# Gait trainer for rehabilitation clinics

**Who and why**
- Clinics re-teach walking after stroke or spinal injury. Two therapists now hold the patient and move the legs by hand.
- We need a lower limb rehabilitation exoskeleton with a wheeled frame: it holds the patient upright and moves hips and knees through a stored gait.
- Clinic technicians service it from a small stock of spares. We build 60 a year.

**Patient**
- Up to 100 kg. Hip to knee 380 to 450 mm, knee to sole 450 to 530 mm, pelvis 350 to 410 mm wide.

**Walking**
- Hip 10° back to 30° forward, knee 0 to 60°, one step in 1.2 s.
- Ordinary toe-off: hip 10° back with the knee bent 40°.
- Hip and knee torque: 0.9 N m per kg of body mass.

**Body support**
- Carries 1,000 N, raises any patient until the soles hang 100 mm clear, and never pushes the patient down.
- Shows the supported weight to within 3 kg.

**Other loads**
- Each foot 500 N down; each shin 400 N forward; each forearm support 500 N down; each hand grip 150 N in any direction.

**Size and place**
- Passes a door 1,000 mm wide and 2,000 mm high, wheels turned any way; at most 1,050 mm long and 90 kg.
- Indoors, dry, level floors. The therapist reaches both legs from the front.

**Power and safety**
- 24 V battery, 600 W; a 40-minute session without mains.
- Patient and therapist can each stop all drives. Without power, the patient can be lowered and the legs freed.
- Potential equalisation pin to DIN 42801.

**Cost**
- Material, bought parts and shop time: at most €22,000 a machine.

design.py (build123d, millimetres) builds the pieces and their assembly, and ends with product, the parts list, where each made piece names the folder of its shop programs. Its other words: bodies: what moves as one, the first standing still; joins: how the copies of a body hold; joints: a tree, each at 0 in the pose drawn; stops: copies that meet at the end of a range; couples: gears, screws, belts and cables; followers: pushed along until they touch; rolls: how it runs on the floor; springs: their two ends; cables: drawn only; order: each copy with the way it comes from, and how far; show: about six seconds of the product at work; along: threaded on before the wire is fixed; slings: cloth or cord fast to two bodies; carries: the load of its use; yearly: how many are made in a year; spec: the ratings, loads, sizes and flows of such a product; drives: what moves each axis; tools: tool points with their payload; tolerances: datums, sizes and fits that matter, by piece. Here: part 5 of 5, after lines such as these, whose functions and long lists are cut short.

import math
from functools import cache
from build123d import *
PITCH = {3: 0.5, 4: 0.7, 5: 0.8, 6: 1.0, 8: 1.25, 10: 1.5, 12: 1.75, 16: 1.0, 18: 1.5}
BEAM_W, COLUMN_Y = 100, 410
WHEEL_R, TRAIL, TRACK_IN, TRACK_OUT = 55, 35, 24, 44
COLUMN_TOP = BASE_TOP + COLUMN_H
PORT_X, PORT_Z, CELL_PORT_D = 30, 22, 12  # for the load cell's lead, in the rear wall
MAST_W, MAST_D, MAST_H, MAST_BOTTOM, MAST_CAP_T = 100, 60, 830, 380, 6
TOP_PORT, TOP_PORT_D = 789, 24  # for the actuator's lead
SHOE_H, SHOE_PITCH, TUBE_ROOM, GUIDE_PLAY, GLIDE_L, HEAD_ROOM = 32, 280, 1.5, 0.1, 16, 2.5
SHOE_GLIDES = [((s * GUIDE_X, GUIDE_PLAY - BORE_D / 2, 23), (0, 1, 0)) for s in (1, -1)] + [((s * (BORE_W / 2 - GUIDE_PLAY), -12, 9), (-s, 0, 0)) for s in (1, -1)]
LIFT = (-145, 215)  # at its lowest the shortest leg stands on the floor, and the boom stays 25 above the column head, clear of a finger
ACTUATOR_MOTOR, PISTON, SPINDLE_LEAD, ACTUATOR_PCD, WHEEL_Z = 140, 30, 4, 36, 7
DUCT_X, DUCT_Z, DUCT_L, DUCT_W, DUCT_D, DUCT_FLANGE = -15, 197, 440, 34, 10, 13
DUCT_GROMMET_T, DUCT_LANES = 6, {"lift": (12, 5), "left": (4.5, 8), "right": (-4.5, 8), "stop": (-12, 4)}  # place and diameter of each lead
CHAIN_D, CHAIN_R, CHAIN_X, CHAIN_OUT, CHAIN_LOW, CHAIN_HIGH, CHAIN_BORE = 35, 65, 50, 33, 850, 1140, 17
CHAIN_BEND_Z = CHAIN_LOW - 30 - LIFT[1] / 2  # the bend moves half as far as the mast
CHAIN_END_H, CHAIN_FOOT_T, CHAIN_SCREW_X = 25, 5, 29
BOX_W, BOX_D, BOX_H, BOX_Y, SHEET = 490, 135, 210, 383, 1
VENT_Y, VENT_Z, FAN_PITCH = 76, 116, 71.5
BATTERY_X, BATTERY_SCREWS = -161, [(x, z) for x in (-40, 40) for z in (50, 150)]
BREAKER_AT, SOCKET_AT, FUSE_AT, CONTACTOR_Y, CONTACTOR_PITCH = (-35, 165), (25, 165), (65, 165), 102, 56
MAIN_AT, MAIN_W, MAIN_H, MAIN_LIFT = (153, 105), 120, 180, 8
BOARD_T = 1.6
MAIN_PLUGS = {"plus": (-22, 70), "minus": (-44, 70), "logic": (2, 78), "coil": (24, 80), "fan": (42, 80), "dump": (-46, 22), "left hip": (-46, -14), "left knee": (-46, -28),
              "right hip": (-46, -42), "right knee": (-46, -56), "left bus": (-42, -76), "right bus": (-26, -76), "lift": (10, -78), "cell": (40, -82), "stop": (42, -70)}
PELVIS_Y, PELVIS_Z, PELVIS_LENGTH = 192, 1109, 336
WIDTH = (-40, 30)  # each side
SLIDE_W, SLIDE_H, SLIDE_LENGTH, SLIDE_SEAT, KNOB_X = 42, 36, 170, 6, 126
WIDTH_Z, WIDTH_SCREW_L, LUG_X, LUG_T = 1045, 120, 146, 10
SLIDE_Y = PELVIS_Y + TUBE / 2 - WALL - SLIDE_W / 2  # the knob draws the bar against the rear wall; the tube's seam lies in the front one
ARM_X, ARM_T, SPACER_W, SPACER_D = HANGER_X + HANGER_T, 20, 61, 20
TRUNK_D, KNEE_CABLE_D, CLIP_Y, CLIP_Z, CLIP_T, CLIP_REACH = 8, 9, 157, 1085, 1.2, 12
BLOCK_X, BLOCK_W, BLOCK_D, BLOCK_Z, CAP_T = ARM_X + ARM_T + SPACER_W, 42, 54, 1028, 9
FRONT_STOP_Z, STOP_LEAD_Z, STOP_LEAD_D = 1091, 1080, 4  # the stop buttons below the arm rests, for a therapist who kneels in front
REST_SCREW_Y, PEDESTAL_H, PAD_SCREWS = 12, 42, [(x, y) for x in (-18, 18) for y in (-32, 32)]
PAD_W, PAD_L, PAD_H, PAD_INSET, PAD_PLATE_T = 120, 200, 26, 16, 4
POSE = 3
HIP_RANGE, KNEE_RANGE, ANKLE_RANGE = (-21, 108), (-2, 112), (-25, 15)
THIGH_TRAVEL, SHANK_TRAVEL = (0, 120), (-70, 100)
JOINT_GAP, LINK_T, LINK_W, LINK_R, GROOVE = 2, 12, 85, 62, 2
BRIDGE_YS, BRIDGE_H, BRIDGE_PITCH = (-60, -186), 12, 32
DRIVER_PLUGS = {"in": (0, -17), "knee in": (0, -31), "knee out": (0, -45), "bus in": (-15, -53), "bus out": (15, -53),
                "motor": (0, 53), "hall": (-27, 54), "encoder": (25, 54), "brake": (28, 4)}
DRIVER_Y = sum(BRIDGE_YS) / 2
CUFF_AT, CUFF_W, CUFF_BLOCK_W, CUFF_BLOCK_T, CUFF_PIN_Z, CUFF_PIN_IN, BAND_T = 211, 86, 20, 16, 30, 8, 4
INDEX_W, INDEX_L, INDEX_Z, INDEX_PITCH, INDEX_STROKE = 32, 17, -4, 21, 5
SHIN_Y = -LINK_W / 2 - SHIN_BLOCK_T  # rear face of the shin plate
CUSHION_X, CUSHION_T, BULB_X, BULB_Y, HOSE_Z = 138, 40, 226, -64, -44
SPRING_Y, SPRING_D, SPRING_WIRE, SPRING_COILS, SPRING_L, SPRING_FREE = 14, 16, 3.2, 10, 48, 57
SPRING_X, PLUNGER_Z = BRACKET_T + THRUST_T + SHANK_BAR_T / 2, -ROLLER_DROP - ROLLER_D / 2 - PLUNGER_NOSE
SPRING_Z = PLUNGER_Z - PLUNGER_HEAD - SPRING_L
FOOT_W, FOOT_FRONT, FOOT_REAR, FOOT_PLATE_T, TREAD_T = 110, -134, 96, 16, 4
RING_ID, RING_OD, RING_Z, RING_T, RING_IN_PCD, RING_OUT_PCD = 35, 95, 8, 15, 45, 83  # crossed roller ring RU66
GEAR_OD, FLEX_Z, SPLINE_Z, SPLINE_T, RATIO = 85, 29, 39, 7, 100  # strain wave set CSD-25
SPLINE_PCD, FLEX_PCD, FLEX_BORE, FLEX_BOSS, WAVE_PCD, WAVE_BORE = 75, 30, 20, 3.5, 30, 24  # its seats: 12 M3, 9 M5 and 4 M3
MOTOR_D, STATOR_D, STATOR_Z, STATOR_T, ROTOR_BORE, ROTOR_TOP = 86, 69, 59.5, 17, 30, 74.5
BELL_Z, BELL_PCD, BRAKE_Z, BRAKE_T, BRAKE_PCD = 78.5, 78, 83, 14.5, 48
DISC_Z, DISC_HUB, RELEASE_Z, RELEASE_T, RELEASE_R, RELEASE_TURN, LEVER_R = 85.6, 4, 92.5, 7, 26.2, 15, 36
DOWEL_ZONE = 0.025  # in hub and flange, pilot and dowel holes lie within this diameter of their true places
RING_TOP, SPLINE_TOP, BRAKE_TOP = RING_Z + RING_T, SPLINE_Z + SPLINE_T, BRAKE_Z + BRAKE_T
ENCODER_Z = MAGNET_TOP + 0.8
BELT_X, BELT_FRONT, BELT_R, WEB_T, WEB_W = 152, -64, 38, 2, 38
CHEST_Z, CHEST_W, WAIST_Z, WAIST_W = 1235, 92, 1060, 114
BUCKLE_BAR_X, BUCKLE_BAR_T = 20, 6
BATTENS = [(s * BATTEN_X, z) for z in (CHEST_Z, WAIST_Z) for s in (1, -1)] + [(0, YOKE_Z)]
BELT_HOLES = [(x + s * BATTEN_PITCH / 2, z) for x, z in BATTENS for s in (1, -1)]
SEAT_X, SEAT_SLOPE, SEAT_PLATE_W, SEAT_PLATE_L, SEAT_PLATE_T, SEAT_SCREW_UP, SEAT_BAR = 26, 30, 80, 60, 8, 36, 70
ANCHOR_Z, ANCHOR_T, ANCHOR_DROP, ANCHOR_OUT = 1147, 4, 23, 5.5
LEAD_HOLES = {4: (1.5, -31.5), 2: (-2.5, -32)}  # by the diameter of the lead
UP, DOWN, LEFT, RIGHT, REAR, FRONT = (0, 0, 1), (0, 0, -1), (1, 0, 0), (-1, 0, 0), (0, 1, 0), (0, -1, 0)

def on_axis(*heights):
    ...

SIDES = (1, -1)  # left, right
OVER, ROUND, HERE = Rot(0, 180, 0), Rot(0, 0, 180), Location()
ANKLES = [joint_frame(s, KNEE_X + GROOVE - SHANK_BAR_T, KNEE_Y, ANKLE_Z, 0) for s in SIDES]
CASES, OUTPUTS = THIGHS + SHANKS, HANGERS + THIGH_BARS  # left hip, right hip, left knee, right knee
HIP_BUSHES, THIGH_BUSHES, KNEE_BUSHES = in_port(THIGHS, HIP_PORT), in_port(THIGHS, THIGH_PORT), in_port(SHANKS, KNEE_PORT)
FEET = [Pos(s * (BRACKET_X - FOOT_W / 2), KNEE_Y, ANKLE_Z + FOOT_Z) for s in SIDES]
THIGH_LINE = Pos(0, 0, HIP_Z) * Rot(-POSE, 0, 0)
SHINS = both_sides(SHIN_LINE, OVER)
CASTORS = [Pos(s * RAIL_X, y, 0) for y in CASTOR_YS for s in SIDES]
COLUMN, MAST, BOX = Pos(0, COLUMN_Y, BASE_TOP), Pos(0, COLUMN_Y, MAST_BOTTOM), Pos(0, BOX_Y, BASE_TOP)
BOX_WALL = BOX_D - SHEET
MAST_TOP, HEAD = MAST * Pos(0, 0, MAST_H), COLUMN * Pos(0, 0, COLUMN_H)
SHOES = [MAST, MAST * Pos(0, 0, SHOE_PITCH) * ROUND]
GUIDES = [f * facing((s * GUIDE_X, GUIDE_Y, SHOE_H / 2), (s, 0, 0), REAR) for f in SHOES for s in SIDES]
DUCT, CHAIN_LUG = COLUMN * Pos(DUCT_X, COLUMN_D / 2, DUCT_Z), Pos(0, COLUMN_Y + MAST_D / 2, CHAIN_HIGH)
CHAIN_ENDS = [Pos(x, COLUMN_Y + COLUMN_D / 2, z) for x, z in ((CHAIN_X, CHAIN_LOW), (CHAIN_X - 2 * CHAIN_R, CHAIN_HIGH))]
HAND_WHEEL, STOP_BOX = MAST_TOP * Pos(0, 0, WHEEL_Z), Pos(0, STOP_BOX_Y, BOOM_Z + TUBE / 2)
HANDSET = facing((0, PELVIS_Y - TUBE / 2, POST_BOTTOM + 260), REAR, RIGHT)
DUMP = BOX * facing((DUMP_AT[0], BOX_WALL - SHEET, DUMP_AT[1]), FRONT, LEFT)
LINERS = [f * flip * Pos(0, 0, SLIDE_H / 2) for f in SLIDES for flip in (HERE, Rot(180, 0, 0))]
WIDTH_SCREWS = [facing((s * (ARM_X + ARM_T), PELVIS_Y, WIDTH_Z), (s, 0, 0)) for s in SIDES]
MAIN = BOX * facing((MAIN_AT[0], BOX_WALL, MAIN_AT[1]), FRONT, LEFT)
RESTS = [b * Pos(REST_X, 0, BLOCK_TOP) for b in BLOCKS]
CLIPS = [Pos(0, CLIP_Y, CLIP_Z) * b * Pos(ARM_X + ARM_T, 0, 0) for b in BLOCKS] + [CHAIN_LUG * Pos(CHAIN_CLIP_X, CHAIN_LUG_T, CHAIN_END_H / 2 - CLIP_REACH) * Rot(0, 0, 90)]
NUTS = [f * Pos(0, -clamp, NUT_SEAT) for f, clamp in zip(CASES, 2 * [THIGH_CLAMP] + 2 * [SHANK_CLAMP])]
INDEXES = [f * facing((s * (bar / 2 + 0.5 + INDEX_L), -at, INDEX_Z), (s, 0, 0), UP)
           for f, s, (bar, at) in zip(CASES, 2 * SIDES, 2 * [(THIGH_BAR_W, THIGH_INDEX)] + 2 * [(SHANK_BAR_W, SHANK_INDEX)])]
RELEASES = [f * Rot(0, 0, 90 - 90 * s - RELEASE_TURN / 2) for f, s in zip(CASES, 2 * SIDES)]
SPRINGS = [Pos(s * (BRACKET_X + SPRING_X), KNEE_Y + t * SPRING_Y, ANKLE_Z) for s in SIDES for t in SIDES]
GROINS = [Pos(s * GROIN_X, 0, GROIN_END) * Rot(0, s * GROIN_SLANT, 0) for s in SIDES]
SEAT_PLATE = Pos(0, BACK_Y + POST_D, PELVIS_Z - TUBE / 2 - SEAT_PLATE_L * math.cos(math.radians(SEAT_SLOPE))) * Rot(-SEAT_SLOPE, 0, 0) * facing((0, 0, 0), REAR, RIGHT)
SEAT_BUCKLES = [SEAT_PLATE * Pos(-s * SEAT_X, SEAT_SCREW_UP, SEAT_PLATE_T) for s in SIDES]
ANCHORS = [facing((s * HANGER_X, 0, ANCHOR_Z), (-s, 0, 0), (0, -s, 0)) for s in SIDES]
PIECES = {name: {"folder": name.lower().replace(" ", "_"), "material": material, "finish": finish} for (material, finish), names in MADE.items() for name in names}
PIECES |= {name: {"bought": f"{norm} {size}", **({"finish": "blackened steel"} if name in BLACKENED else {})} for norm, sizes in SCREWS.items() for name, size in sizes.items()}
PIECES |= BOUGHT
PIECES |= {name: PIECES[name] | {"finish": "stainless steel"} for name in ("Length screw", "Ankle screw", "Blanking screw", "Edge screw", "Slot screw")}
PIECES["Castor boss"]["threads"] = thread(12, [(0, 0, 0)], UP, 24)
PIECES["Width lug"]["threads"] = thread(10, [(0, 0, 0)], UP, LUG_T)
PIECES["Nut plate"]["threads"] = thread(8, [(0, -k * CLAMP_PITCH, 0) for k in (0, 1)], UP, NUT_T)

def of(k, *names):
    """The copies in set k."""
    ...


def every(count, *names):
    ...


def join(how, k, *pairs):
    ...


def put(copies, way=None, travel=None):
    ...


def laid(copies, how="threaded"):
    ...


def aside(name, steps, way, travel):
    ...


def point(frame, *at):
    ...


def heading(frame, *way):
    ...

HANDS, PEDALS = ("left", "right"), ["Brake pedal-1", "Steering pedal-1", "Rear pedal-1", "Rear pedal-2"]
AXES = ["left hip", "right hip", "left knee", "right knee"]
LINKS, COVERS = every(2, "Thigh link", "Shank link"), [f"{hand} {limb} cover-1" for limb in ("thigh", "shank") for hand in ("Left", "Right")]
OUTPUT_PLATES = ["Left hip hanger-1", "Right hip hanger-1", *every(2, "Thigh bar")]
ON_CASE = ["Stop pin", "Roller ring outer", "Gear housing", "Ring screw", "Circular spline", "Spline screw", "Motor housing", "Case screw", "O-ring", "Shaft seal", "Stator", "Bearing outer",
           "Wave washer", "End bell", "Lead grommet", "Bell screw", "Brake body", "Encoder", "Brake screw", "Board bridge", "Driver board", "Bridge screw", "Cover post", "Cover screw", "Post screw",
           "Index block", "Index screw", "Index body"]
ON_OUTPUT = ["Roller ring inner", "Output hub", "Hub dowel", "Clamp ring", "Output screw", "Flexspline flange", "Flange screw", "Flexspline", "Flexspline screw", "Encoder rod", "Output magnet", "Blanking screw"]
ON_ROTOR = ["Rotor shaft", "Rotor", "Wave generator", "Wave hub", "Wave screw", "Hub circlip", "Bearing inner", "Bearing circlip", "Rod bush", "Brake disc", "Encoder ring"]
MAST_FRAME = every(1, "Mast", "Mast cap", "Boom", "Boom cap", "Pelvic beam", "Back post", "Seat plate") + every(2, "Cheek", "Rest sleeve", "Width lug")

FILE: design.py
GROIN_STRAPS, SHELLS = every(1, "Left groin strap", "Right groin strap"), every(1, "Left thigh shell", "Right thigh shell")
COLLAR_PARTS = every(1, "Collar front", "Collar shell", "Collar back", "Collar back shell", "Collar strap")

bodies = {"frame": ["Rear beam-1"],
          "mast": MAST_FRAME + COLLAR_PARTS + GROIN_STRAPS
          + every(1, "Actuator case", "Mast grommet", "Chain lug", "Stop box", "Stop button", "Handset", "Handset stop", "Handset magnet", "Back plate", "Back pad", "Yoke", "Yoke strap", "Seat strap")
          + every(2, "Stop box screw", "Groin buckle", "Chest belt", "Waist belt", "Belt buckle", "Shoulder strap", "Front webbing", "Ladder lock", "Collar tab", "Belt loop")
          + every(2, "Mast shoe", "Lug screw", "Upper chain screw", "Buckle screw", "Seat webbing", "Lock webbing", "Hip strap") + ["Chain bracket-2", "Cable clip-3", "Clip screw-3"]
          + every(4, "Actuator screw", "Guide race", "Guide axle", "Post nut", "Back screw", "Belt webbing") + every(8, "Shoe screw", "Shoe glide") + every(len(BATTENS), "Batten") + every(len(BELT_HOLES), "Belt screw"),
          "lift screw": every(1, "Actuator spindle", "Hand wheel", "Wheel screw")}

joints = [{"name": "lift", "type": "slide", "on": "frame", "moves": "mast", "at": [0, COLUMN_Y, COLUMN_TOP], "axis": UP, "range": LIFT},
          {"name": "lift screw", "type": "hinge", "on": "mast", "moves": "lift screw", "at": point(MAST_TOP, 0, 0, 0), "axis": UP}]
stops = [{"joint": "lift", "at": end, "between": ["Actuator rod-1", "Actuator case-1"]} for end in LIFT]
couples = [{"follows": "lift screw", "drive": "lift", "ratio": 360 / SPINDLE_LEAD, "between": ["Actuator spindle-1", "Actuator rod-1"], "unit": True}]
drives = [{"joint": "lift", "by": ["Actuator case-1", "Actuator rod-1"], "rated": 3000, "peak": 3000, "speed": 10, "brake": True}]  # it holds by its self-locking screw
joins = [["Rear beam-1", name, "weld"] for name in every(2, "Side rail") + every(4, "Beam sleeve")]  # MIG fillet welds
joins += [[f"{a}-1", f"{b}-1", "weld"] for a, b in (("Column", "Column foot"), ("Mast", "Mast cap"), ("Mast", "Boom"), ("Boom", "Boom cap"), ("Boom", "Pelvic beam"), ("Boom cap", "Back post"), ("Pelvic beam", "Back post"),
                                                    ("Seat plate", "Back post"), ("Seat plate", "Pelvic beam"))]
joins += [[copy, f"{other}-1", "weld"] for name, other in (("Cheek", "Mast"), ("Cheek", "Boom"), ("Rest sleeve", "Boom"), ("Width lug", "Pelvic beam")) for copy in every(2, name)]
joins += [["Load cell-1", "Column foot-1", "rests"], ["Handset magnet-1", "Back post-1", "magnet"], ["Handset magnet-1", "Handset-1", "glue"]]
joins += [[name, "Box tray-1", "press"] for name in every(4, "Clinch nut") + every(6, "Standoff")] + [[name, "Box hood-1", "press"] for name in every(4, "Fan stud")]
joins += [[name, "Rear beam-1", "crimp"] for name in every(7, "Beam nut")] + [[name, "Back post-1", "crimp"] for name in every(4, "Post nut")]
joins += [["Back pad-1", "Back plate-1", "glue"], ["Yoke-1", "Yoke strap-1", "sew"]] + [[name, "Cable duct-1", "glue"] for name in every(2, "Duct grommet")]
springs, followers = [], []

for k, guide in enumerate(GUIDES):
    name = f"guide roller {k + 1}"
    bodies[name] = of(k, "Guide roller")
    joints += [{"name": name, "type": "hinge", "on": "mast", "moves": name, "at": point(guide, 0, 0, 0), "axis": LEFT}]
    couples += [{"follows": name, "drive": "lift", "between": [*of(k, "Guide roller"), "Column-1"], "friction": True}]
    joins += [[f"Guide axle-{k + 1}", f"Mast shoe-{k // 2 + 1}", "press"]]

for k, castor in enumerate(CASTORS):
    name = f"castor {k + 1}"
    bodies |= {name: of(k, "Castor fork") + [PEDALS[k]], f"wheel {k + 1}": of(k, "Castor wheel", "Castor tyre")}
    joints += [{"name": f"swivel {k + 1}", "type": "hinge", "on": "frame", "moves": name, "at": point(castor, 0, 0, 120), "axis": UP},
               {"name": f"wheel {k + 1}", "type": "hinge", "on": name, "moves": f"wheel {k + 1}", "at": point(castor, 0, TRAIL, WHEEL_R), "axis": LEFT}]
    joins += [[f"Castor boss-{k + 1}", f"Side rail-{k % 2 + 1}", "weld"]]

for k, (hand, s) in enumerate(zip(HANDS, SIDES)):
    Hand, knee = hand.title(), k + 2
    bodies |= {
        f"{hand} arm": of(k, "Slide bar", "Liner shim", "Slide liner", "Liner screw", "Star knob", "Pelvic arm", "Slide screw", "Hanger screw", "Hanger dowel", "Tie screw", "Rest spacer",
                          "Comb", "Comb screw", "Side block", "Block cap", "Grip", "Pad pedestal", "Rest screw", "Pad plate", "Arm pad", "Pad screw", "Cable clip", "Clip screw",
                          "Strap anchor", "Anchor screw", "Edge screw", "Front stop box", "Front stop button", "Front stop screw", "Block screw", "Lead clip", "Lead clip screw",
                          *ON_OUTPUT) + [OUTPUT_PLATES[k], f"{Hand} arm tube-1"],
        f"{hand} thigh": [LINKS[k], COVERS[k]] + of(k, *ON_CASE, "Trunk bush", "Knee bush", "Cuff block", "Front band", "Rear band", "Upper band", "Band tab", "Front band washer", "Front band screw", "Rear band screw",
                                                    "Cuff pin", "Shell pad") + [SHELLS[k]],
        f"{hand} thigh bar": of(k, "Thigh bar", "Nut plate", "Length screw") + of(knee, *ON_OUTPUT),
        f"{hand} shank": [LINKS[knee], COVERS[knee], f"{Hand} air hose-1"] + of(knee, *ON_CASE, "Knee bush")
        + of(k, "Shin block", "Shin block screw", "Shin plate", "Shin plate screw", "Shin buckle", "Buckle roller", "Shin screw", "Slot screw", "Calf strap", "Calf tab", "Calf washer", "Calf screw", "Air cushion", "Shin pad", "Air valve", "Air bulb"),
        f"{hand} width screw": of(k, "Width screw", "Width collar"),
        f"{hand} shank bar": of(k, "Shank bar", "Ankle roller", "Ankle pin", "Ankle ring", "Ankle washer", "Ankle screw", "Thrust washer") + of(knee, "Nut plate", "Length screw"),
        f"{hand} foot": [f"{Hand} foot bracket-1"] + of(knee, "Ratchet", "Binding screw")
        + of(k, "Ankle bush", "Ankle stop", "Ankle spring", "Spring plug", "Footplate", "Tread", "Sole", "Foot screw", "Foot dowel", "Toe binding", "Instep binding", "Ratchet", "Binding screw")}
    raised = {"lift": 150}
    joints += [
        {"name": f"{hand} width", "type": "slide", "on": "mast", "moves": f"{hand} arm", "at": [s * KNOB_X, SLIDE_Y, PELVIS_Z], "axis": [s, 0, 0], "range": WIDTH, "holds_by": [f"Star knob-{k + 1}", "Pelvic beam-1"]},
        {"name": f"{hand} width screw", "type": "hinge", "on": f"{hand} arm", "moves": f"{hand} width screw", "at": point(WIDTH_SCREWS[k], 0, 0, 0), "axis": [s, 0, 0], "range": [end * 360 / PITCH[10] for end in WIDTH]},
        {"name": f"{hand} hip", "type": "hinge", "on": f"{hand} arm", "moves": f"{hand} thigh", "at": point(CASES[k], 0, 0, RING_Z), "axis": RIGHT, "range": [a - POSE for a in HIP_RANGE]},
        {"name": f"{hand} thigh length", "type": "slide", "on": f"{hand} thigh", "moves": f"{hand} thigh bar", "at": point(NUTS[k], 0, 0, 0), "axis": heading(CASES[k], 0, -1, 0), "range": THIGH_TRAVEL,
         "holds_by": [f"Nut plate-{k + 1}", LINKS[k]], "after": raised | {f"{hand} thigh index": INDEX_STROKE}},
        {"name": f"{hand} knee", "type": "hinge", "on": f"{hand} thigh bar", "moves": f"{hand} shank", "at": point(CASES[knee], 0, 0, RING_Z), "axis": LEFT, "range": [a - POSE for a in KNEE_RANGE]},
        {"name": f"{hand} shank length", "type": "slide", "on": f"{hand} shank", "moves": f"{hand} shank bar", "at": point(NUTS[knee], 0, 0, 0), "axis": DOWN, "range": SHANK_TRAVEL,
         "holds_by": [f"Nut plate-{knee + 1}", LINKS[knee]], "after": raised | {f"{hand} shank index": INDEX_STROKE}},
        {"name": f"{hand} ankle", "type": "hinge", "on": f"{hand} shank bar", "moves": f"{hand} foot", "at": point(ANKLES[k], 0, 0, 0), "axis": RIGHT, "range": ANKLE_RANGE,
         "holds_by": [of(k, "Ankle plunger")[0], of(k, "Ankle roller")[k]]}]
    stops += [{"joint": f"{hand} width", "at": end, "between": [f"Star knob-{k + 1}", "Pelvic beam-1"]} for end in WIDTH]
    stops += [{"joint": f"{hand} {limb} length", "at": end, "between": [screw, LINKS[j]]} for limb, j, travel in (("thigh", k, THIGH_TRAVEL), ("shank", knee, SHANK_TRAVEL)) for end, screw in zip(travel, of(j, "Length screw"))]
    stops += [{"joint": f"{hand} ankle", "at": end, "between": [f"Shank bar-{k + 1}", f"Ankle stop-{k + 1}"]} for end in ANKLE_RANGE]
    couples += [{"follows": f"{hand} width", "drive": f"{hand} width screw", "ratio": PITCH[10] / 360, "between": of(k, "Width lug", "Width screw")}]
    for end, seat, spring, plunger, roller in zip(("heel", "toe"), SPRINGS[2 * k:], of(k, "Ankle spring"), of(k, "Ankle plunger"), of(k, "Ankle roller")[::s]):
        name = f"{hand} {end} plunger"
        bodies[name] = [plunger]
        joints += [{"name": name, "type": "slide", "on": f"{hand} foot", "moves": name, "at": point(seat, 0, 0, PLUNGER_Z), "axis": UP, "range": (-6, 0)}]
        stops += [{"joint": name, "at": 0, "between": [plunger, f"{Hand} foot bracket-1"]}]
        followers += [{"joint": name, "between": [plunger, roller], "toward": 1}]
        springs += [{"copy": spring, "from": [f"{hand} foot", point(seat, 0, 0, SPRING_Z)], "to": [name, point(seat, 0, 0, SPRING_Z + SPRING_L)]}]
    joins += join("weld", k, ("Rail cap", "Side rail")) + join("press", k, ("End plug", "Side rail"), ("Hanger dowel", "Pelvic arm"), ("Foot dowel", "Footplate"), ("Cuff pin", "Cuff block"))
    joins += join("glue", k, ("Block cap", "Side block"), ("Arm pad", "Pad plate"), ("Tread", "Footplate"), ("Sole", "Footplate"), ("Ankle roller", "Shank bar"), ("Air cushion", "Shin plate"), ("Shin pad", "Air cushion"))
    joins += [[copy, SHELLS[k], "glue"] for copy in of(k, "Rear band", "Shell pad")]
    joins += [[f"Grip-{k + 1}", f"{Hand} arm tube-1", "press"]] + [[copy, f"{Hand} foot bracket-1", "press"] for copy in of(k, "Ankle stop", "Ankle bush")]
    joins += [[bush, COVERS[j], "press"] for j, bush in ((k, f"Trunk bush-{k + 1}"), (k, f"Knee bush-{k + 1}"), (knee, f"Knee bush-{knee + 1}"))]
    joins += join("sew", k, ("Band tab", "Front band"), ("Calf tab", "Calf strap"), ("Collar tab", "Shoulder strap"), ("Belt loop", "Belt webbing"))
    joins += [[f"Shoulder strap-{k + 1}", "Yoke-1", "sew"], [f"Front webbing-{k + 1}", GROIN_STRAPS[k], "sew"]]
    # these three close by hook and loop
    joins += [[f"Front band-{k + 1}", f"Rear band-{k + 1}", "sew"], [f"Collar tab-{k + 1}", "Collar strap-1", "sew"], [f"Upper band-{k + 1}", COVERS[k], "tie"]]
    joins += join("sew", k, ("Lock webbing", "Shoulder strap"), ("Hip strap", "Waist belt"), ("Belt webbing", "Chest belt"))
    joins += [[f"Seat webbing-{k + 1}", other, "sew"] for other in ("Seat strap-1", GROIN_STRAPS[k])]
    joins += [[f"Belt webbing-{knee + 1}", other, "sew"] for other in of(k, "Waist belt", "Front webbing")]

for k, name in enumerate(AXES):
    hand, limb, travel = HANDS[k % 2], ("thigh", "shank")[k // 2], (HIP_RANGE, KNEE_RANGE)[k // 2]
    bodies[f"{name} rotor"] = of(k, *ON_ROTOR)
    joints += [{"name": f"{name} rotor", "type": "hinge", "on": f"{hand} {limb}", "moves": f"{name} rotor", "at": point(CASES[k], 0, 0, STATOR_Z), "axis": (RIGHT, LEFT)[k // 2]}]
    couples += [{"follows": f"{name} rotor", "drive": name, "ratio": RATIO, "between": of(k, "Wave generator", "Flexspline"), "unit": True}]
    # rated: 0.66 N m x 100 x 0.7; peak: the reducer's limit, kept by the driver at 29 A; the brake holds 130 N m
    # with a 100 kg patient the hip holds 42 N m at 28 degrees on the leg as drawn, and 53 on the longest, for the moment of heel strike; a level leg asks 90 and 114,
    # so the controller lifts a straight leg no more than 45 degrees, keeps the shank plumb past that, and holds poses on the brake, which slips before the reducer's momentary limit of 184 N m
    drives += [{"joint": name, "by": of(k, "Stator", "Rotor"), "rated": 46, "peak": 110, "speed": 210, "brake": True}]
    stops += [{"joint": name, "at": end - POSE, "between": [f"Stop pin-{k + 1}", OUTPUT_PLATES[k]]} for end in travel]
    release, index = f"{name} release", f"{hand} {limb} index"
    bodies |= {release: of(k, "Release ring", "Release lever"), index: of(k, "Index pin")}
    joints += [{"name": release, "type": "hinge", "on": f"{hand} {limb}", "moves": release, "at": point(CASES[k], 0, 0, RELEASE_Z), "axis": heading(CASES[k], *UP), "range": (0, RELEASE_TURN),
                "holds_by": "hand"},
               {"name": index, "type": "slide", "on": f"{hand} {limb}", "moves": index, "at": point(INDEXES[k], 0, 0, 0), "axis": heading(INDEXES[k], *UP), "range": (0, INDEX_STROKE),
                "holds_by": of(k, "Index pin", "Index body")}]
    stops += [{"joint": release, "at": end, "between": of(k, "Release ring", "Brake body")} for end in (0, RELEASE_TURN)]
    stops += [{"joint": index, "at": end, "between": of(k, "Index pin", "Index body")} for end in (0, INDEX_STROKE)]
    joins += [[f"Stop pin-{k + 1}", LINKS[k], "press"]] + join("snap", k, ("Hub circlip", "Rotor shaft"), ("Bearing circlip", "Rotor shaft"))
    joins += join("press", k, ("Hub dowel", "Output hub"), ("Shaft seal", "Motor housing"), ("Bearing inner", "Rotor shaft"))
    joins += join("glue", k, ("Stator", "Motor housing"), ("Lead grommet", "End bell"), ("Rotor", "Rotor shaft"), ("Encoder ring", "Rotor shaft"), ("Rod bush", "Rotor shaft"), ("Encoder rod", "Output hub"), ("Output magnet", "Encoder rod"))


def drive_steps(k):
    """Builds a drive on its link, and joins it to the plate above."""
    out, inward = (SIDES[k % 2], 0, 0), (-SIDES[k % 2], 0, 0)
    inner, outer = of(k, "Bearing inner"), of(k, "Bearing outer")
    rotor = [put(of(k, "Rotor shaft")), put(of(k, "Rod bush"), out, 25), put(of(k, "Rotor"), out, 45), put([inner[0], outer[0]], inward, 25)]
    wave = [put(of(k, "Wave generator")), put(of(k, "Wave hub"), out, 10), put(of(k, "Wave screw"), out, 12)]
    motor = [put(of(k, "Motor housing")), put(of(k, "Shaft seal"), inward, 20), put(of(k, "O-ring"), inward, 10), put(of(k, "Stator"), out, 25), put(of(k, "Wave washer"), out, 30),
             *aside(f"{AXES[k]} rotor", rotor, out, 50), put(of(k, "End bell"), out, 30), put(of(k, "Lead grommet"), out, 12), put(of(k, "Bell screw"), out, 20),
             put([inner[1], outer[1]], out, 20), put(of(k, "Bearing circlip"), out, 15), *aside(f"{AXES[k]} wave generator", wave, inward, 15), put(of(k, "Hub circlip"), inward, 8)]
    bushes = [("Trunk bush", HIP_BUSHES), ("Knee bush", THIGH_BUSHES)] if k < 2 else [("Knee bush", KNEE_BUSHES)]
    return [put(LINKS[k]), put(of(k, "Stop pin"), inward, 15), put(of(k, "Roller ring outer", "Roller ring inner"), out, 15), put(of(k, "Gear housing"), out, 20), put(of(k, "Ring screw"), inward, 35),
            *aside(f"{AXES[k]} hub", [put(of(k, "Output hub")), put(of(k, "Hub dowel"), out, 20)], inward, 45),
            put(OUTPUT_PLATES[k], inward, 20), put(of(k, "Clamp ring"), inward, 10), put(of(k, "Output screw"), inward, 40),
            put(of(k, "Blanking screw"), inward, 10), put(of(k, "Flexspline flange"), out, 22), put(of(k, "Flange screw"), out, 28), put(of(k, "Flexspline"), out, 20), put(of(k, "Flexspline screw"), out, 30),
            put(of(k, "Circular spline"), out, 15), put(of(k, "Spline screw"), out, 25), put(of(k, "Encoder rod"), out, 40), put(of(k, "Output magnet"), out, 10),
            *aside(f"{AXES[k]} motor", motor, out, 70), put(of(k, "Case screw"), out, 50),
            put(of(k, "Brake body", "Brake disc", "Release ring"), out, 20), put(of(k, "Encoder ring"), out, 12), put(of(k, "Encoder"), out, 10), put(of(k, "Brake screw"), out, 30),
            put(of(k, "Nut plate"), out, 15), put(of(k, "Board bridge"), out, 15), put(of(k, "Driver board"), out, 15), put(of(k, "Bridge screw"), out, 25), put(of(k, "Cover post"), out, 15),
            put(COVERS[k], out, 100), *[put(screw, heading(CASES[k], s, 0, 0), 12) for screw, s in zip(of(k, "Cover screw"), SIDES)], put(of(k, "Post screw"), out, 12),
            *[put(of(k, name), heading(seats[k % 2], *UP), 35) for name, seats in bushes], put(of(k, "Release lever"), heading(RELEASES[k], *LEFT), 40),
            put(of(k, "Index block"), inward, 10), put(of(k, "Index screw"), inward, 25)]


def leg_steps(k):
    Hand, knee, out, inward = HANDS[k].title(), k + 2, (SIDES[k], 0, 0), (-SIDES[k], 0, 0)
    ahead, behind = heading(THIGH_LINE, *FRONT), heading(THIGH_LINE, *REAR)
    bushes, screws = of(k, "Ankle bush"), of(k, "Binding screw") + of(knee, "Binding screw")
    bar = [put(of(k, "Shank bar")), put(of(k, "Ankle roller"), out, 12), *[put(washer, way, 10) for washer, way in zip(of(k, "Thrust washer"), (inward, out))]]
    plate = [put(of(k, "Footplate")), put(of(k, "Tread"), UP, 10), put(of(k, "Sole"), DOWN, 10), put(of(k, "Foot dowel"), out, 15)]
    foot = [put(f"{Hand} foot bracket-1"), put(bushes[0], inward, 15), put(bushes[1], out, 12), *aside(f"{Hand} shank bar", bar, UP, 60), put(of(k, "Ankle pin"), inward, 40),
            put(of(k, "Ankle ring"), out, 15), put(of(k, "Ankle washer"), out, 5), put(of(k, "Ankle screw"), out, 20), put(of(k, "Ankle stop"), inward, 22),
            put(of(k, "Ankle plunger"), DOWN, 105), put(of(k, "Ankle spring"), DOWN, 85), put(of(k, "Spring plug"), DOWN, 40), *aside(f"{Hand} footplate", plate, inward, 15), put(of(k, "Foot screw"), out, 30),
            put(of(k, "Toe binding", "Ratchet"), UP, 30), put(of(k, "Instep binding") + of(knee, "Ratchet"), UP, 150), put(screws[0::2], LEFT, 15), put(screws[1::2], RIGHT, 15)]
    band = [put(of(k, "Front band")), put(of(k, "Band tab"), ahead, 10), put(of(k, "Cuff block"), heading(THIGH_LINE, *UP), CUFF_W + 5), put(of(k, "Cuff pin"), out, 15),
            put(of(k, "Front band washer"), behind, 10)]
    cuff = [put(of(k, "Shin plate")), put(of(k, "Slot screw"), FRONT, 10), put(of(k, "Air cushion", "Air valve", "Air bulb") + [f"{Hand} air hose-1"], REAR, 30), put(of(k, "Shin pad"), REAR, 15)]
    return [*drive_steps(k), *aside(f"{Hand} shank", drive_steps(knee), inward, 20), put(of(k, "Length screw"), inward, 25), *aside(f"{Hand} foot", foot, inward, 20), put(of(knee, "Length screw"), inward, 25),
            *aside(f"{Hand} front band", band, ahead, 15), put(of(k, "Front band screw"), ahead, 35),
            put(SHELLS[k], behind, 20), put(of(k, "Rear band screw"), behind, 20), laid(of(k, "Shell pad")), laid(of(k, "Rear band")), laid(of(k, "Upper band"), "wound"),
            *[put(of(j, "Index body", "Index pin"), heading(INDEXES[j], *UP), 30) for j in (k, knee)], put(of(k, "Shin block"), FRONT, 25), put(of(k, "Shin block screw"), inward, 30),
            *aside(f"{Hand} shin cuff", cuff, FRONT, 70), put(of(k, "Shin plate screw"), FRONT, 20), put(of(k, "Shin buckle", "Buckle roller"), FRONT, 15), put(of(k, "Shin screw"), FRONT, 50),
            laid(of(k, "Calf strap")), put(of(k, "Calf washer"), inward, 8), put(of(k, "Calf screw"), inward, 10), put(of(k, "Calf tab"), inward, 10)]


def side_steps(k):
    Hand, out, inward = HANDS[k].title(), (SIDES[k], 0, 0), (-SIDES[k], 0, 0)
    pad = [put(of(k, "Pad plate")), put(of(k, "Arm pad"), UP, 15)]
    slide = [put(of(k, "Slide bar"))]
    for j in (2 * k, 2 * k + 1):
        way = heading(LINERS[j], *UP)
        slide += [put(f"Liner shim-{j + 1}", way, 5), put(f"Slide liner-{j + 1}", way, 5), put([f"Liner screw-{2 * j + i}" for i in (1, 2)], way, 12)]
    arm = [put(of(k, "Pelvic arm")), put(of(k, "Width screw"), out, WIDTH_SCREW_L + 5), put(of(k, "Width collar"), inward, WIDTH_SCREW_L)]
    return [*aside(f"{Hand} slide", slide, out, 135), put(of(k, "Star knob"), REAR, 25), *aside(f"{Hand} pelvic arm", arm, out, 60), put(of(k, "Slide screw"), out, 45),
            *aside(f"{Hand} leg", leg_steps(k), FRONT, 500), put(of(k, "Hanger dowel"), inward, 30), put(of(k, "Hanger screw"), inward, 35), put(of(k, "Rest spacer"), out, 15), *aside(f"{Hand} block", [put(of(k, "Side block")), put(of(k, "Block cap"), DOWN, 15)], out, 15), put(of(k, "Tie screw"), inward, 110),
            put(of(k, "Front stop box", "Front stop button"), FRONT, 15), put(of(k, "Front stop screw"), FRONT, 12), put(of(k, "Block screw"), REAR, 10),
            put(of(k, "Lead clip"), out, 15), put(of(k, "Lead clip screw"), out, 15), put(of(k, "Edge screw"), FRONT, 10), put(of(k, "Comb"), FRONT, 15), put(of(k, "Comb screw"), FRONT, 20), put(f"{Hand} arm tube-1", out, 80), put(of(k, "Grip"), UP, 140),
            put(of(k, "Pad pedestal"), UP, 30), put(of(k, "Rest screw"), UP, 60), *aside(f"{Hand} arm pad", pad, UP, 15),
            *[{"put": [screw], "path": [[0, 0, -10], [0, 4 * SIDES[k] * y, 0]]} for screw, (x, y) in zip(of(k, "Pad screw"), PAD_SCREWS)],
            put(of(k, "Cable clip"), out, 15), put(of(k, "Clip screw"), out, 15)]


def shoe_steps(k):
    """A shoe gets its rollers and glides, and slides up the mast."""
    shoe, rear = [put(of(k, "Mast shoe"))], heading(SHOES[k], *REAR)
    for j in (2 * k, 2 * k + 1):
        shoe += [put(of(j, "Guide roller", "Guide race"), rear, 35), put(of(j, "Guide axle"), heading(GUIDES[j], *UP), 40)]
    shoe += [put(glide, [-v for v in heading(SHOES[k], *way)], 20) for glide, (at, way) in zip(of(k, "Shoe glide"), SHOE_GLIDES)]
    return [*aside(f"shoe {k + 1}", shoe, DOWN, 220 + k * SHOE_PITCH), put(of(k, "Shoe screw"), rear, 15)]


mast_steps = [put("Mast-1"), put("Mast cap-1", UP, 10), put("Boom-1", FRONT, 10), put("Boom cap-1", FRONT, 10), put("Cheek-1", LEFT, 10), put("Cheek-2", RIGHT, 10), put("Pelvic beam-1", DOWN, 10),
              put("Back post-1", FRONT, 10), put("Rest sleeve-1", LEFT, 10), put("Rest sleeve-2", RIGHT, 10), put(every(2, "Width lug"), DOWN, 10),
              put("Seat plate-1", heading(SEAT_PLATE, *UP), 15), put(every(4, "Post nut"), FRONT, 15),
              put(every(1, "Actuator case", "Actuator spindle", "Actuator rod"), DOWN, MAST_H + 50), put(every(4, "Actuator screw"), UP, 20), put("Load cell-1", DOWN, 20),
              put("Hand wheel-1", UP, 30), put("Wheel screw-1", LEFT, 40), put("Column head-1", DOWN, 800), put("Head shim-1", LEFT, 5), put("Head shim-2", RIGHT, 5),
              *shoe_steps(1), *shoe_steps(0), put("Mast grommet-1", RIGHT, 15)]
order = [put("Rear beam-1"), put(every(4, "Beam sleeve"), UP, 55), put("Side rail-1", LEFT, 20), put("Side rail-2", RIGHT, 20), put(every(2, "Rail cap"), REAR, 10), put(every(4, "Castor boss"), DOWN, 30),
         put(every(2, "End plug"), FRONT, 20), put(every(7, "Beam nut"), UP, 15), put("Earth pin-1", UP, 15), put(every(2, "Drain screw"), DOWN, 12),
         *[put(of(k, "Castor stem", "Castor fork", "Castor wheel", "Castor tyre") + [PEDALS[k]], DOWN, 30) for k in range(4)],
         *aside("column", [put("Column-1"), put("Column foot-1", DOWN, 20)], UP, 20), put(every(4, "Column bolt"), DOWN, 70), put("Grommet-1", REAR, 10),
         *aside("mast", mast_steps, UP, 760), put(of(0, "Head screw"), LEFT, 25), put(of(1, "Head screw"), RIGHT, 25),
         put("Column strip-1", FRONT, 10), put(every(4, "Strip screw"), FRONT, 10),
         *aside("duct", [put("Cable duct-1"), put(every(2, "Duct grommet"), FRONT, 15)], REAR, 15), put(every(4, "Duct screw"), REAR, 10),
         put("Chain lug-1", REAR, 15), put(every(2, "Lug screw"), REAR, 20), put(every(2, "Chain bracket"), REAR, 15), put(every(2, "Lower chain screw", "Upper chain screw"), REAR, 15),
         put("Cable clip-3", REAR, 15), put("Clip screw-3", REAR, 15),
         put(["Stop box-1", "Stop button-1"], UP, 10), put(every(2, "Stop box screw"), UP, 12),
         *aside("handset", [put(["Handset-1", "Handset stop-1"]), put("Handset magnet-1", FRONT, 10)], REAR, 10),
         *aside("tray", [put("Box tray-1"), put(every(4, "Clinch nut"), FRONT, 10), put(every(6, "Standoff"), REAR, 15), put("Contactor-1", UP, 10), put(every(2, "Contactor screw"), DOWN, 12),
                         put("Main board-1", FRONT, 10), put(every(6, "Main board screw"), FRONT, 10), put(["Charge socket-1", "Charge fuse-1"], REAR, 50), put(every(2, "Panel nut"), FRONT, 50),
                         put("Breaker-1", FRONT, 30), put("Breaker nut-1", REAR, 30), put("Dump resistor-1", FRONT, 10), put(every(2, "Resistor screw"), REAR, 10)], REAR, 90),
         put(every(2, "Box panel"), UP, 20), put(every(6, "Box screw"), UP, 16), put("Battery-1", UP, 220), put(every(4, "Battery screw"), REAR, 15),
         *aside("hood", [put("Box hood-1"), put(every(4, "Fan stud"), LEFT, 40), put("Fan-1", RIGHT, 40), put(every(4, "Fan nut"), RIGHT, 12)], UP, 220), put(every(4, "Hood screw"), REAR, 12),
         *side_steps(0), *side_steps(1),
         put("Back plate-1", FRONT, 20), put(every(4, "Back screw"), FRONT, 20), put("Back pad-1", FRONT, 20), *[laid(belt) for belt in every(2, "Chest belt", "Waist belt")],
         laid("Yoke strap-1"), put(every(len(BATTENS), "Batten"), REAR, 130), put(every(len(BELT_HOLES), "Belt screw"), REAR, 130), put(every(2, "Belt buckle"), FRONT, 15), laid(every(4, "Belt webbing")), put("Yoke-1", FRONT, 10),
         laid(every(2, "Shoulder strap")), put(every(2, "Ladder lock"), FRONT, 15), laid(every(2, "Lock webbing")), laid(every(2, "Front webbing")), laid(GROIN_STRAPS),
         put(every(2, "Groin buckle"), heading(SEAT_PLATE, *UP), 15), put(every(2, "Buckle screw"), heading(SEAT_PLATE, *UP), 20), laid(every(2, "Seat webbing")), laid("Seat strap-1"),
         *[put(of(k, name), heading(ANCHORS[k], *UP), 20) for k in range(2) for name in ("Strap anchor", "Anchor screw")], laid(every(2, "Hip strap")),
         put("Belt loop-1", LEFT, 10), put("Belt loop-2", RIGHT, 10), put(COLLAR_PARTS, UP, 200), put("Collar tab-1", (1, 0, 1), 20), put("Collar tab-2", (-1, 0, 1), 20)]


def cable(d, finish, *runs):
    """Each run is a body, a frame and points in that frame; the cable passes them in a smooth curve."""
    spots = [(body, Vector(point(frame, *at))) for body, frame, points in runs for at in points]
    steps = [(b[1] - a[1]).normalized() for a, b in zip(spots, spots[1:])]
    ways = [(a + b).normalized() for a, b in zip(steps[:1] + steps, steps + steps[-1:])]
    return {"d": d, "finish": finish, "through": [[body, list(at), [round(v, 4) for v in way]] for (body, at), way in zip(spots, ways)]}


def main_plug(name, *rise, pole=0):
    """Points above a plug of the main board; pole: how far the lead's pin stands from the plug's middle."""
    x, y = MAIN_PLUGS[name]
    return ("frame", MAIN, [(x + pole * (1 + z / 10), y, MAIN_LIFT + BOARD_T + z) for z in rise])


def driver_plug(name, rise=0):
    return (DRIVER_PLUGS[name][0], DRIVER_PLUGS[name][1] + DRIVER_Y, LINK_T + BRIDGE_H + BOARD_T + rise)


def sided(s, *points):
    return [(s * x, y, z) for x, y, z in points]


def in_the_chain(x=0, y=0):
    """From the bracket on the column down, round the bend and up to the bracket on the mast; x, y: a lead's place in the chain, outward and rearward of its middle."""
    bend = [((CHAIN_R + x) * math.cos(t) - CHAIN_R, CHAIN_OUT + y, CHAIN_BEND_Z - CHAIN_LOW - (CHAIN_R + x) * math.sin(t)) for t in (k * math.pi / 8 for k in range(9))]
    first, last = ((*at[:2], at[2] + 25) for at in (bend[0], bend[-1]))
    return [("frame", CHAIN_ENDS[0], [(x, CHAIN_OUT + y, 0), first, *bend, last]), ("mast", CHAIN_ENDS[1], [(-x, CHAIN_OUT + y, 0)])]


def arch(a, b, z, sixths=6):
    """Points on a half circle that rises from a and comes down at b, or on so many sixths of it."""
    r = math.dist(a, b) / 2
    return [(*(p + (q - p) * (1 - math.cos(t)) / 2 for p, q in zip(a, b)), z + r * math.sin(t)) for t in (k * math.pi / 6 for k in range(sixths + 1))]


def up_the_column(lead, x, y, toward, sixths):
    """Up a lane of the duct, over into the chain, and out of its moving end in an arch."""
    lane, top = DUCT_LANES[lead][0], CHAIN_END_H + 5
    return [("frame", DUCT, [(lane, DUCT_D / 2, z) for z in (-40, 0, DUCT_L)]), ("frame", CHAIN_ENDS[0], arch((DUCT_X + lane - CHAIN_X, DUCT_D / 2), (x, CHAIN_OUT + y), top)),
            *in_the_chain(x, y), ("mast", CHAIN_ENDS[1], arch((-x, CHAIN_OUT + y), toward, top, sixths))]


def tails(body, frame, end, *plugs):
    """From the end of a sheath, which lies flat under the cover, single cores turn down into their plugs."""
    return [cable(2.4, DARK, (body, frame, [end, [(a + 3 * b) / 4 for a, b in zip(end[:2], driver_plug(plug))] + [end[2] - 5], driver_plug(plug, 12), driver_plug(plug)])) for plug in plugs]


# Supply rails and leads
# battery rail: LiFePO4 pack, 25.6 V, through the 60 A breaker switch, 8 mm2; charged at 29.2 V, 7 A through the socket and a 10 A fuse. The charger's inhibit pin blocks all motion.
# logic rail: battery rail through a 3 A fuse on the main board; 3.3 V and 12 V for gates from it. It feeds the fan (0.1 A), the handset, the lift's encoder, the load cell and both stop channels.
# drive rail: battery rail through the 100 A contactor, 24 V; 53 A with all five drives at their rating, 85 A for a second. It is precharged through a 15 ohm PTC,
#   and a chopper turns what the legs feed back into the dump resistor.
# stop: the buttons on boom, handset and both arm rests lie in series, in two channels. One feeds the contactor's coil (0.13 A) and the precharge; the other is the safe rail, 24 V 1.1 A,
#   which feeds every gate driver and brake. Either cuts the drives. Hand wheel and release levers then free the patient.
#   Behind the buttons each channel has a switch on the main board, which opens on a fault, for charging, or when the watchdog resets the controller.
#   Before a session each motor pushes against its closed brake, and the rotor's encoder must stand still.
# lift actuator: 7.5 A fuse, transistor bridge with shunt, 5 A, and Hall encoder, lift cable; load cell, cell cable. The controller stops the descent when the cell reads less than the moving frame's weight minus roller drag and the legs that stand on the floor.
# hips and knees: one trunk a leg, with a pair of 1.5 mm2, a 20 A fuse and an XT30 plug for each drive (12 A rated; its driver draws 20 A at most), and CAN and the safe rail on a JST PH.
#   The knee's pair passes over the hip's board, and on over the knee drum. These plugs go through the 13 mm ports; the knees' boards terminate the bus.
# each driver board: three half bridges to its stator (12 A rated, 29 A peak, 3 x 1.5 mm2 in PTFE, MR30 plug), Hall and thermistor input, brake switch with a 12 V gate driver and a 0.5 A fuse, 3.3 V encoder input.
RED, DARK = "#b02020 plastic", "#1a1a1c plastic"
PLUS, MINUS = (BATTERY_X + 50, BOX_WALL - SHEET - 42, 191.5), (BATTERY_X + 50, BOX_WALL - SHEET - 22, 191.5)
BREAKER_IN, BREAKER_OUT = ((BREAKER_AT[0] + x, BOX_WALL - SHEET - 42, BREAKER_AT[1]) for x in (-15, 15))
FUSE_IN, FUSE_OUT = ((FUSE_AT[0] + x, BOX_WALL - 42, FUSE_AT[1]) for x in (-5, 5))
SOCKET_Y = BOX_WALL - 20
# the handset's coiled lead pulls out to about 1.4 m, so that the patient can hold it
COIL = [(12 * math.sin(k * math.pi / 2), -44 - 1.1 * k, 15 - 12 * math.cos(k * math.pi / 2)) for k in range(2, 75)]
cables = [
    cable(6, RED, ("frame", BOX, [PLUS, (-90, 90, 194), (-68, 88, 182), BREAKER_IN])),
    cable(6, RED, ("frame", BOX, [BREAKER_OUT, (-19, 88, 140), (-13, 98, 100), (-11, CONTACTOR_Y, 78), (-11, CONTACTOR_Y, SHEET + 60)])),
    cable(6, RED, ("frame", BOX, [(11, CONTACTOR_Y, SHEET + 60), (16, 100, 84), (70, 82, 130), (118, 80, 166)]), main_plug("plus", 28, 8)),
    cable(6, DARK, ("frame", BOX, [MINUS, (-84, 111, 196), (0, 104, 196), (74, 84, 194)]), main_plug("minus", 28, 8)),
    cable(2, RED, ("frame", BOX, [BREAKER_OUT, (-8, 78, 168), (60, 74, 182), (140, 72, 188)]), main_plug("logic", 24, 0)),
    cable(3, RED, ("frame", BOX, [(SOCKET_AT[0], SOCKET_Y, SOCKET_AT[1] + 5), (29, 98, 172), (40, 81, 171), (54, 80, 167), FUSE_IN])),
    cable(3, RED, ("frame", BOX, [FUSE_OUT, (76, 80, 172), (54, 80, 192), (0, 92, 190), (-60, 98, 198), (-92, 97, 200), PLUS])),
    cable(3, DARK, ("frame", BOX, [(SOCKET_AT[0], SOCKET_Y, SOCKET_AT[1] - 5), (16, 102, 164), (-4, 112, 184), (-88, 120, 198), MINUS])),
    cable(1.2, DARK, ("frame", BOX, [(SOCKET_AT[0] + 5, SOCKET_Y, SOCKET_AT[1]), (42, 106, 170), (70, 108, 186), (130, 100, 196)]), main_plug("logic", 16, 0, pole=2)),
    cable(3, DARK, ("frame", BOX, [(21, CONTACTOR_Y, 36), (50, 98, 44), (110, 74, 120), (168, 84, 178)]), main_plug("coil", 14, 0)),
    cable(3, DARK, ("frame", DUMP, [(25, 0, 9), (42, 8, 9), (90, 40, 14), (140, 70, 34)]), main_plug("dump", 20, 0)),
    cable(1.2, RED, ("frame", BOX, [(BOX_W / 2 - 15, VENT_Y + 10, VENT_Z + 40), (224, 90, 180), (202, 98, 186)]), main_plug("fan", 12, 0, pole=-1)),
    cable(1.2, DARK, ("frame", BOX, [(BOX_W / 2 - 15, VENT_Y + 20, VENT_Z + 40), (226, 102, 176), (208, 106, 184)]), main_plug("fan", 12, 0, pole=1)),
    cable(3, DARK, main_plug("cell", 0, 16), ("frame", COLUMN, [(170, 60, PORT_Z), (70, 60, PORT_Z), (42, 60, PORT_Z), (PORT_X, 48, PORT_Z), (PORT_X, 34, PORT_Z), (PORT_X, 12, PORT_Z), (20, 0, PORT_Z)])),
    cable(CHAIN_D, DARK, *in_the_chain()),
    cable(5, DARK, main_plug("lift", 0, 22), ("frame", COLUMN, [(140, 58, 34), (70, 47, 62), (16, 45, 96)]), *up_the_column("lift", 0, 5.5, (-14, -40), 4),
          ("mast", MAST, [(-84, 2, TOP_PORT + 14), (-66, 0, TOP_PORT), (-54, 0, TOP_PORT), (-24, 0, TOP_PORT)])),
    cable(4, DARK, main_plug("stop", 0, 16), ("frame", COLUMN, [(170, 56, 56), (60, 72, 88), (0, 64, 100), (-22, 52, 124)]), *up_the_column("stop", 0, -5, (6, -90), 4),
          ("mast", STOP_BOX, [(-64, 38, 26), (-48, 21, 22), (-32, 20, 22)])),
    cable(4, DARK, ("mast", STOP_BOX, [(0, -32, 27), *COIL]), ("mast", HANDSET, [(0, -72, 16), (0, -60, 11)])),
]

for k, (hand, s) in enumerate(zip(HANDS, SIDES)):
    thigh, shank = f"{hand} thigh", f"{hand} shank"
    clip = ARM_X + ARM_T + CLIP_T + TRUNK_D / 2
    fork, *across = [(100, 66, 66), (60, 56, 76), (14, 47, 110)] if s > 0 else [(98, 58, 50), (60, 52, 52), (4, 46, 80), (-16, 45, 120)]
    # the left trunk crosses behind the mast, through a clip on the chain lug
    if s > 0:
        climb = [*up_the_column(hand, -4.2, 0, (70, 14), 5), ("mast", CLIPS[2], [(CLIP_T + TRUNK_D / 2, y, z) for y, z in ((26, 13), (6, 0), (-6, 0), (-26, 0))]), ("mast", MAST, [(84, 16, TOP_PORT - 36)])]
    else:
        climb = up_the_column(hand, 4.2, 0, (-44, -64), 5)
    arriving, leaving = (0, -128, 55), (s * 12, -184, 50)
    cables += [
        *[cable(3, DARK, main_plug(f"{hand} {plug}", 0, 18), ("frame", COLUMN, [fork])) for plug in ("hip", "knee", "bus")],
        # from its clip to the hip's bush the trunk hangs free, long enough for the hip's whole range
        cable(TRUNK_D, DARK, ("frame", COLUMN, [fork, *across]), *climb, ("mast", MAST, sided(s, (160, -90, TOP_PORT - 80))),
              (f"{hand} arm", HERE, sided(s, (230, 252, CLIP_Z - 3), (clip, CLIP_Y + 45, CLIP_Z), (clip, CLIP_Y, CLIP_Z), (clip, CLIP_Y - 20, CLIP_Z), (256, 56, 1120), (282, 38, 1115), (310, 44, 1075))),
              (thigh, CASES[k], sided(s, (74, 62, 74))), (thigh, HIP_BUSHES[k], on_axis(24, 12, 0)), (thigh, CASES[k], sided(s, (47, -20, 68), (29, -47, 59.5), (14, -80, 55)) + [arriving])),
        *tails(thigh, CASES[k], arriving, "in", "knee in", "bus in"), *tails(thigh, CASES[k], leaving, "knee out", "bus out"),
        # the loop behind the knee drum pays out the longest thigh with the knee fully bent; with the bushes out, it slides into the covers as they are lifted
        cable(KNEE_CABLE_D, DARK, (thigh, CASES[k], [leaving]), (thigh, THIGH_BUSHES[k], on_axis(0, 12, 24)),
              (shank, CASES[k + 2], sided(s, (92, 100, 44), (126, 24, 48), (102, -10, 54), (73, 22, 62), (44, 86, 68), (4, 110, 68), (-26, 96, 65))), (shank, KNEE_BUSHES[k], on_axis(24, 12, 0)),
              (shank, CASES[k + 2], sided(s, (-50, 0, 64), (-29, -47, 59.5), (-14, -80, 55)) + [arriving])),
        *tails(shank, CASES[k + 2], arriving, "in", "bus in"),
        # from the boom's stop box to the one below the arm rest, with enough slack for the widest pelvis
        cable(STOP_LEAD_D, DARK, ("mast", STOP_BOX, sided(s, (32, -15, 22), (52, -15, 21))),
              (f"{hand} arm", HERE, sided(s, (200, 300, 1130), (300, 282, 1108), (345, 200, 1098), (342, 110, 1083),
                                          *[(BLOCK_X + BLOCK_W + CLIP_T + STOP_LEAD_D / 2, y, STOP_LEAD_Z) for y in (45, 6, -6, -BLOCK_D / 2)])))]
for k, frame in enumerate(CASES):
    body, (phases, hall) = f"{HANDS[k % 2]} {('thigh', 'shank')[k // 2]}", LEAD_HOLES.values()
    cables += [
        cable(4, DARK, (body, frame, [(*phases, STATOR_Z + STATOR_T), (*phases, BRAKE_Z), (1, -43, 95), (0, -55, 83), (0, -56, 62), (0, -67, 46), driver_plug("motor")])),
        cable(2, DARK, (body, frame, [(*hall, STATOR_Z + STATOR_T), (*hall, BRAKE_Z + 2), (-7, -41, 92), (-12, -50, 82), (-14, -54, 62), (-22, -63, 46), driver_plug("hall")])),
        cable(2, DARK, (body, frame, [(0, -27, ENCODER_Z - 1.6), (6, -42, 99), (12, -50, 84), (12, -54, 62), (22, -63, 46), driver_plug("encoder")])),
        cable(2, DARK, (body, frame, [(16, -23, BRAKE_Z + 3), (22, -38, 89), (18, -47, 80), (17, -53, 61), (24, -80, 48), (28, -110, 42), driver_plug("brake")]))]


def stride(swing, stance, hip, knee, behind, seconds):
    return {"move": {f"{swing} hip": hip, f"{swing} knee": knee, f"{stance} hip": behind, f"{stance} knee": 2, f"{swing} ankle": 8, f"{stance} ankle": -8}, "seconds": seconds}


def dowelled(face, pilot_size, z):
    """The drawing of the hub or the flange: the face on which it seats, the pilot between the two, and the dowel holes at height z."""
    pilot, holes = (FLEX_BORE / 2, 0, (RING_TOP + FLEX_Z) / 2), [(0, s * RING_IN_PCD / 2, z) for s in (1, -1)]
    return {"general": "ISO 2768-mK", "datums": [(RING_IN_PCD / 2, 0, face), pilot, holes[0]],
            "features": [{"at": at, "size": size, "position": DOWEL_ZONE} for at, size in ((pilot, pilot_size), *[(hole, "H7") for hole in holes])]}


product = {
    "name": "Lower limb rehabilitation exoskeleton on a wheeled frame",
    "yearly": 60,
    "pieces": PIECES, "bodies": bodies, "joins": joins, "joints": joints, "stops": stops, "couples": couples, "followers": followers, "springs": springs, "drives": drives, "cables": cables, "order": order,
    "tolerances": {"Output hub": dowelled(RING_Z, "h7", RING_Z / 2), "Flexspline flange": dowelled(RING_TOP, "H7", (RING_TOP + FLEX_Z) / 2)},
    "slings": [[f"Hip strap-{k + 1}", "mast", f"{hand} arm"] for k, hand in enumerate(HANDS)],
    "rolls": {"along": FRONT, "wheels": [[f"wheel {k + 1}", *of(k, "Castor tyre")] for k in range(4)]},
    "tools": [{"on": f"Footplate-{k + 1}", "at": point(FEET[k], 0, 0, FOOT_PLATE_T), "payload_kg": 6.5} for k in range(2)] + [{"on": "Back plate-1", "at": [0, 0, WAIST_Z], "payload_kg": 87}],
    "carries": [{"on": ["Back plate-1"], "newtons": 1000}],
    # The column stands 370 behind the hip, with the box beside it. The controller keeps the heels clear of them, and so bends a knee far only once its hip has swung forward.
    # It has the height from the lift's encoder, and the leg lengths from the handset; it checks them by the height at which the load cell feels the soles land.
    "show": [{"move": {"lift": 130}, "seconds": 1.2},
             *[step for swing, stance in (HANDS, HANDS[::-1]) for step in (stride(swing, stance, 18, 60, -5, 1.2), stride(swing, stance, 22, 4, -12, 1.2))],
             {"move": {"lift": -60, **{name: 0 for name in AXES}, "left ankle": 0, "right ankle": 0}, "seconds": 1.2}],
    "spec": {"grams": 71000, "volts": 24, "watts": 600,
             "loads": [{"on": "Footplate-1", "newtons": 500, "way": DOWN, "at": point(FEET[0], 0, 0, FOOT_PLATE_T)},
                       {"on": "Shin plate-1", "newtons": 400, "way": FRONT, "at": point(SHINS[0], CUSHION_X, SHIN_Y, 0)},
                       {"on": "Left groin strap-1", "newtons": 500, "way": DOWN, "at": point(GROINS[0], -6, 0, 0)},
                       {"on": "Strap anchor-1", "newtons": 1000, "way": DOWN, "at": point(ANCHORS[0], 0, -ANCHOR_DROP, ANCHOR_OUT)},
                       {"on": "Groin buckle-1", "newtons": 1300, "way": heading(SEAT_PLATE, *FRONT), "at": point(SEAT_BUCKLES[0], 0, -SEAT_BAR, WEB_T + BUCKLE_BAR_T / 2)},
                       {"on": "Pad plate-1", "newtons": 500, "way": DOWN, "at": point(RESTS[0], -PAD_INSET, 0, PEDESTAL_H + PAD_PLATE_T)}]},
}
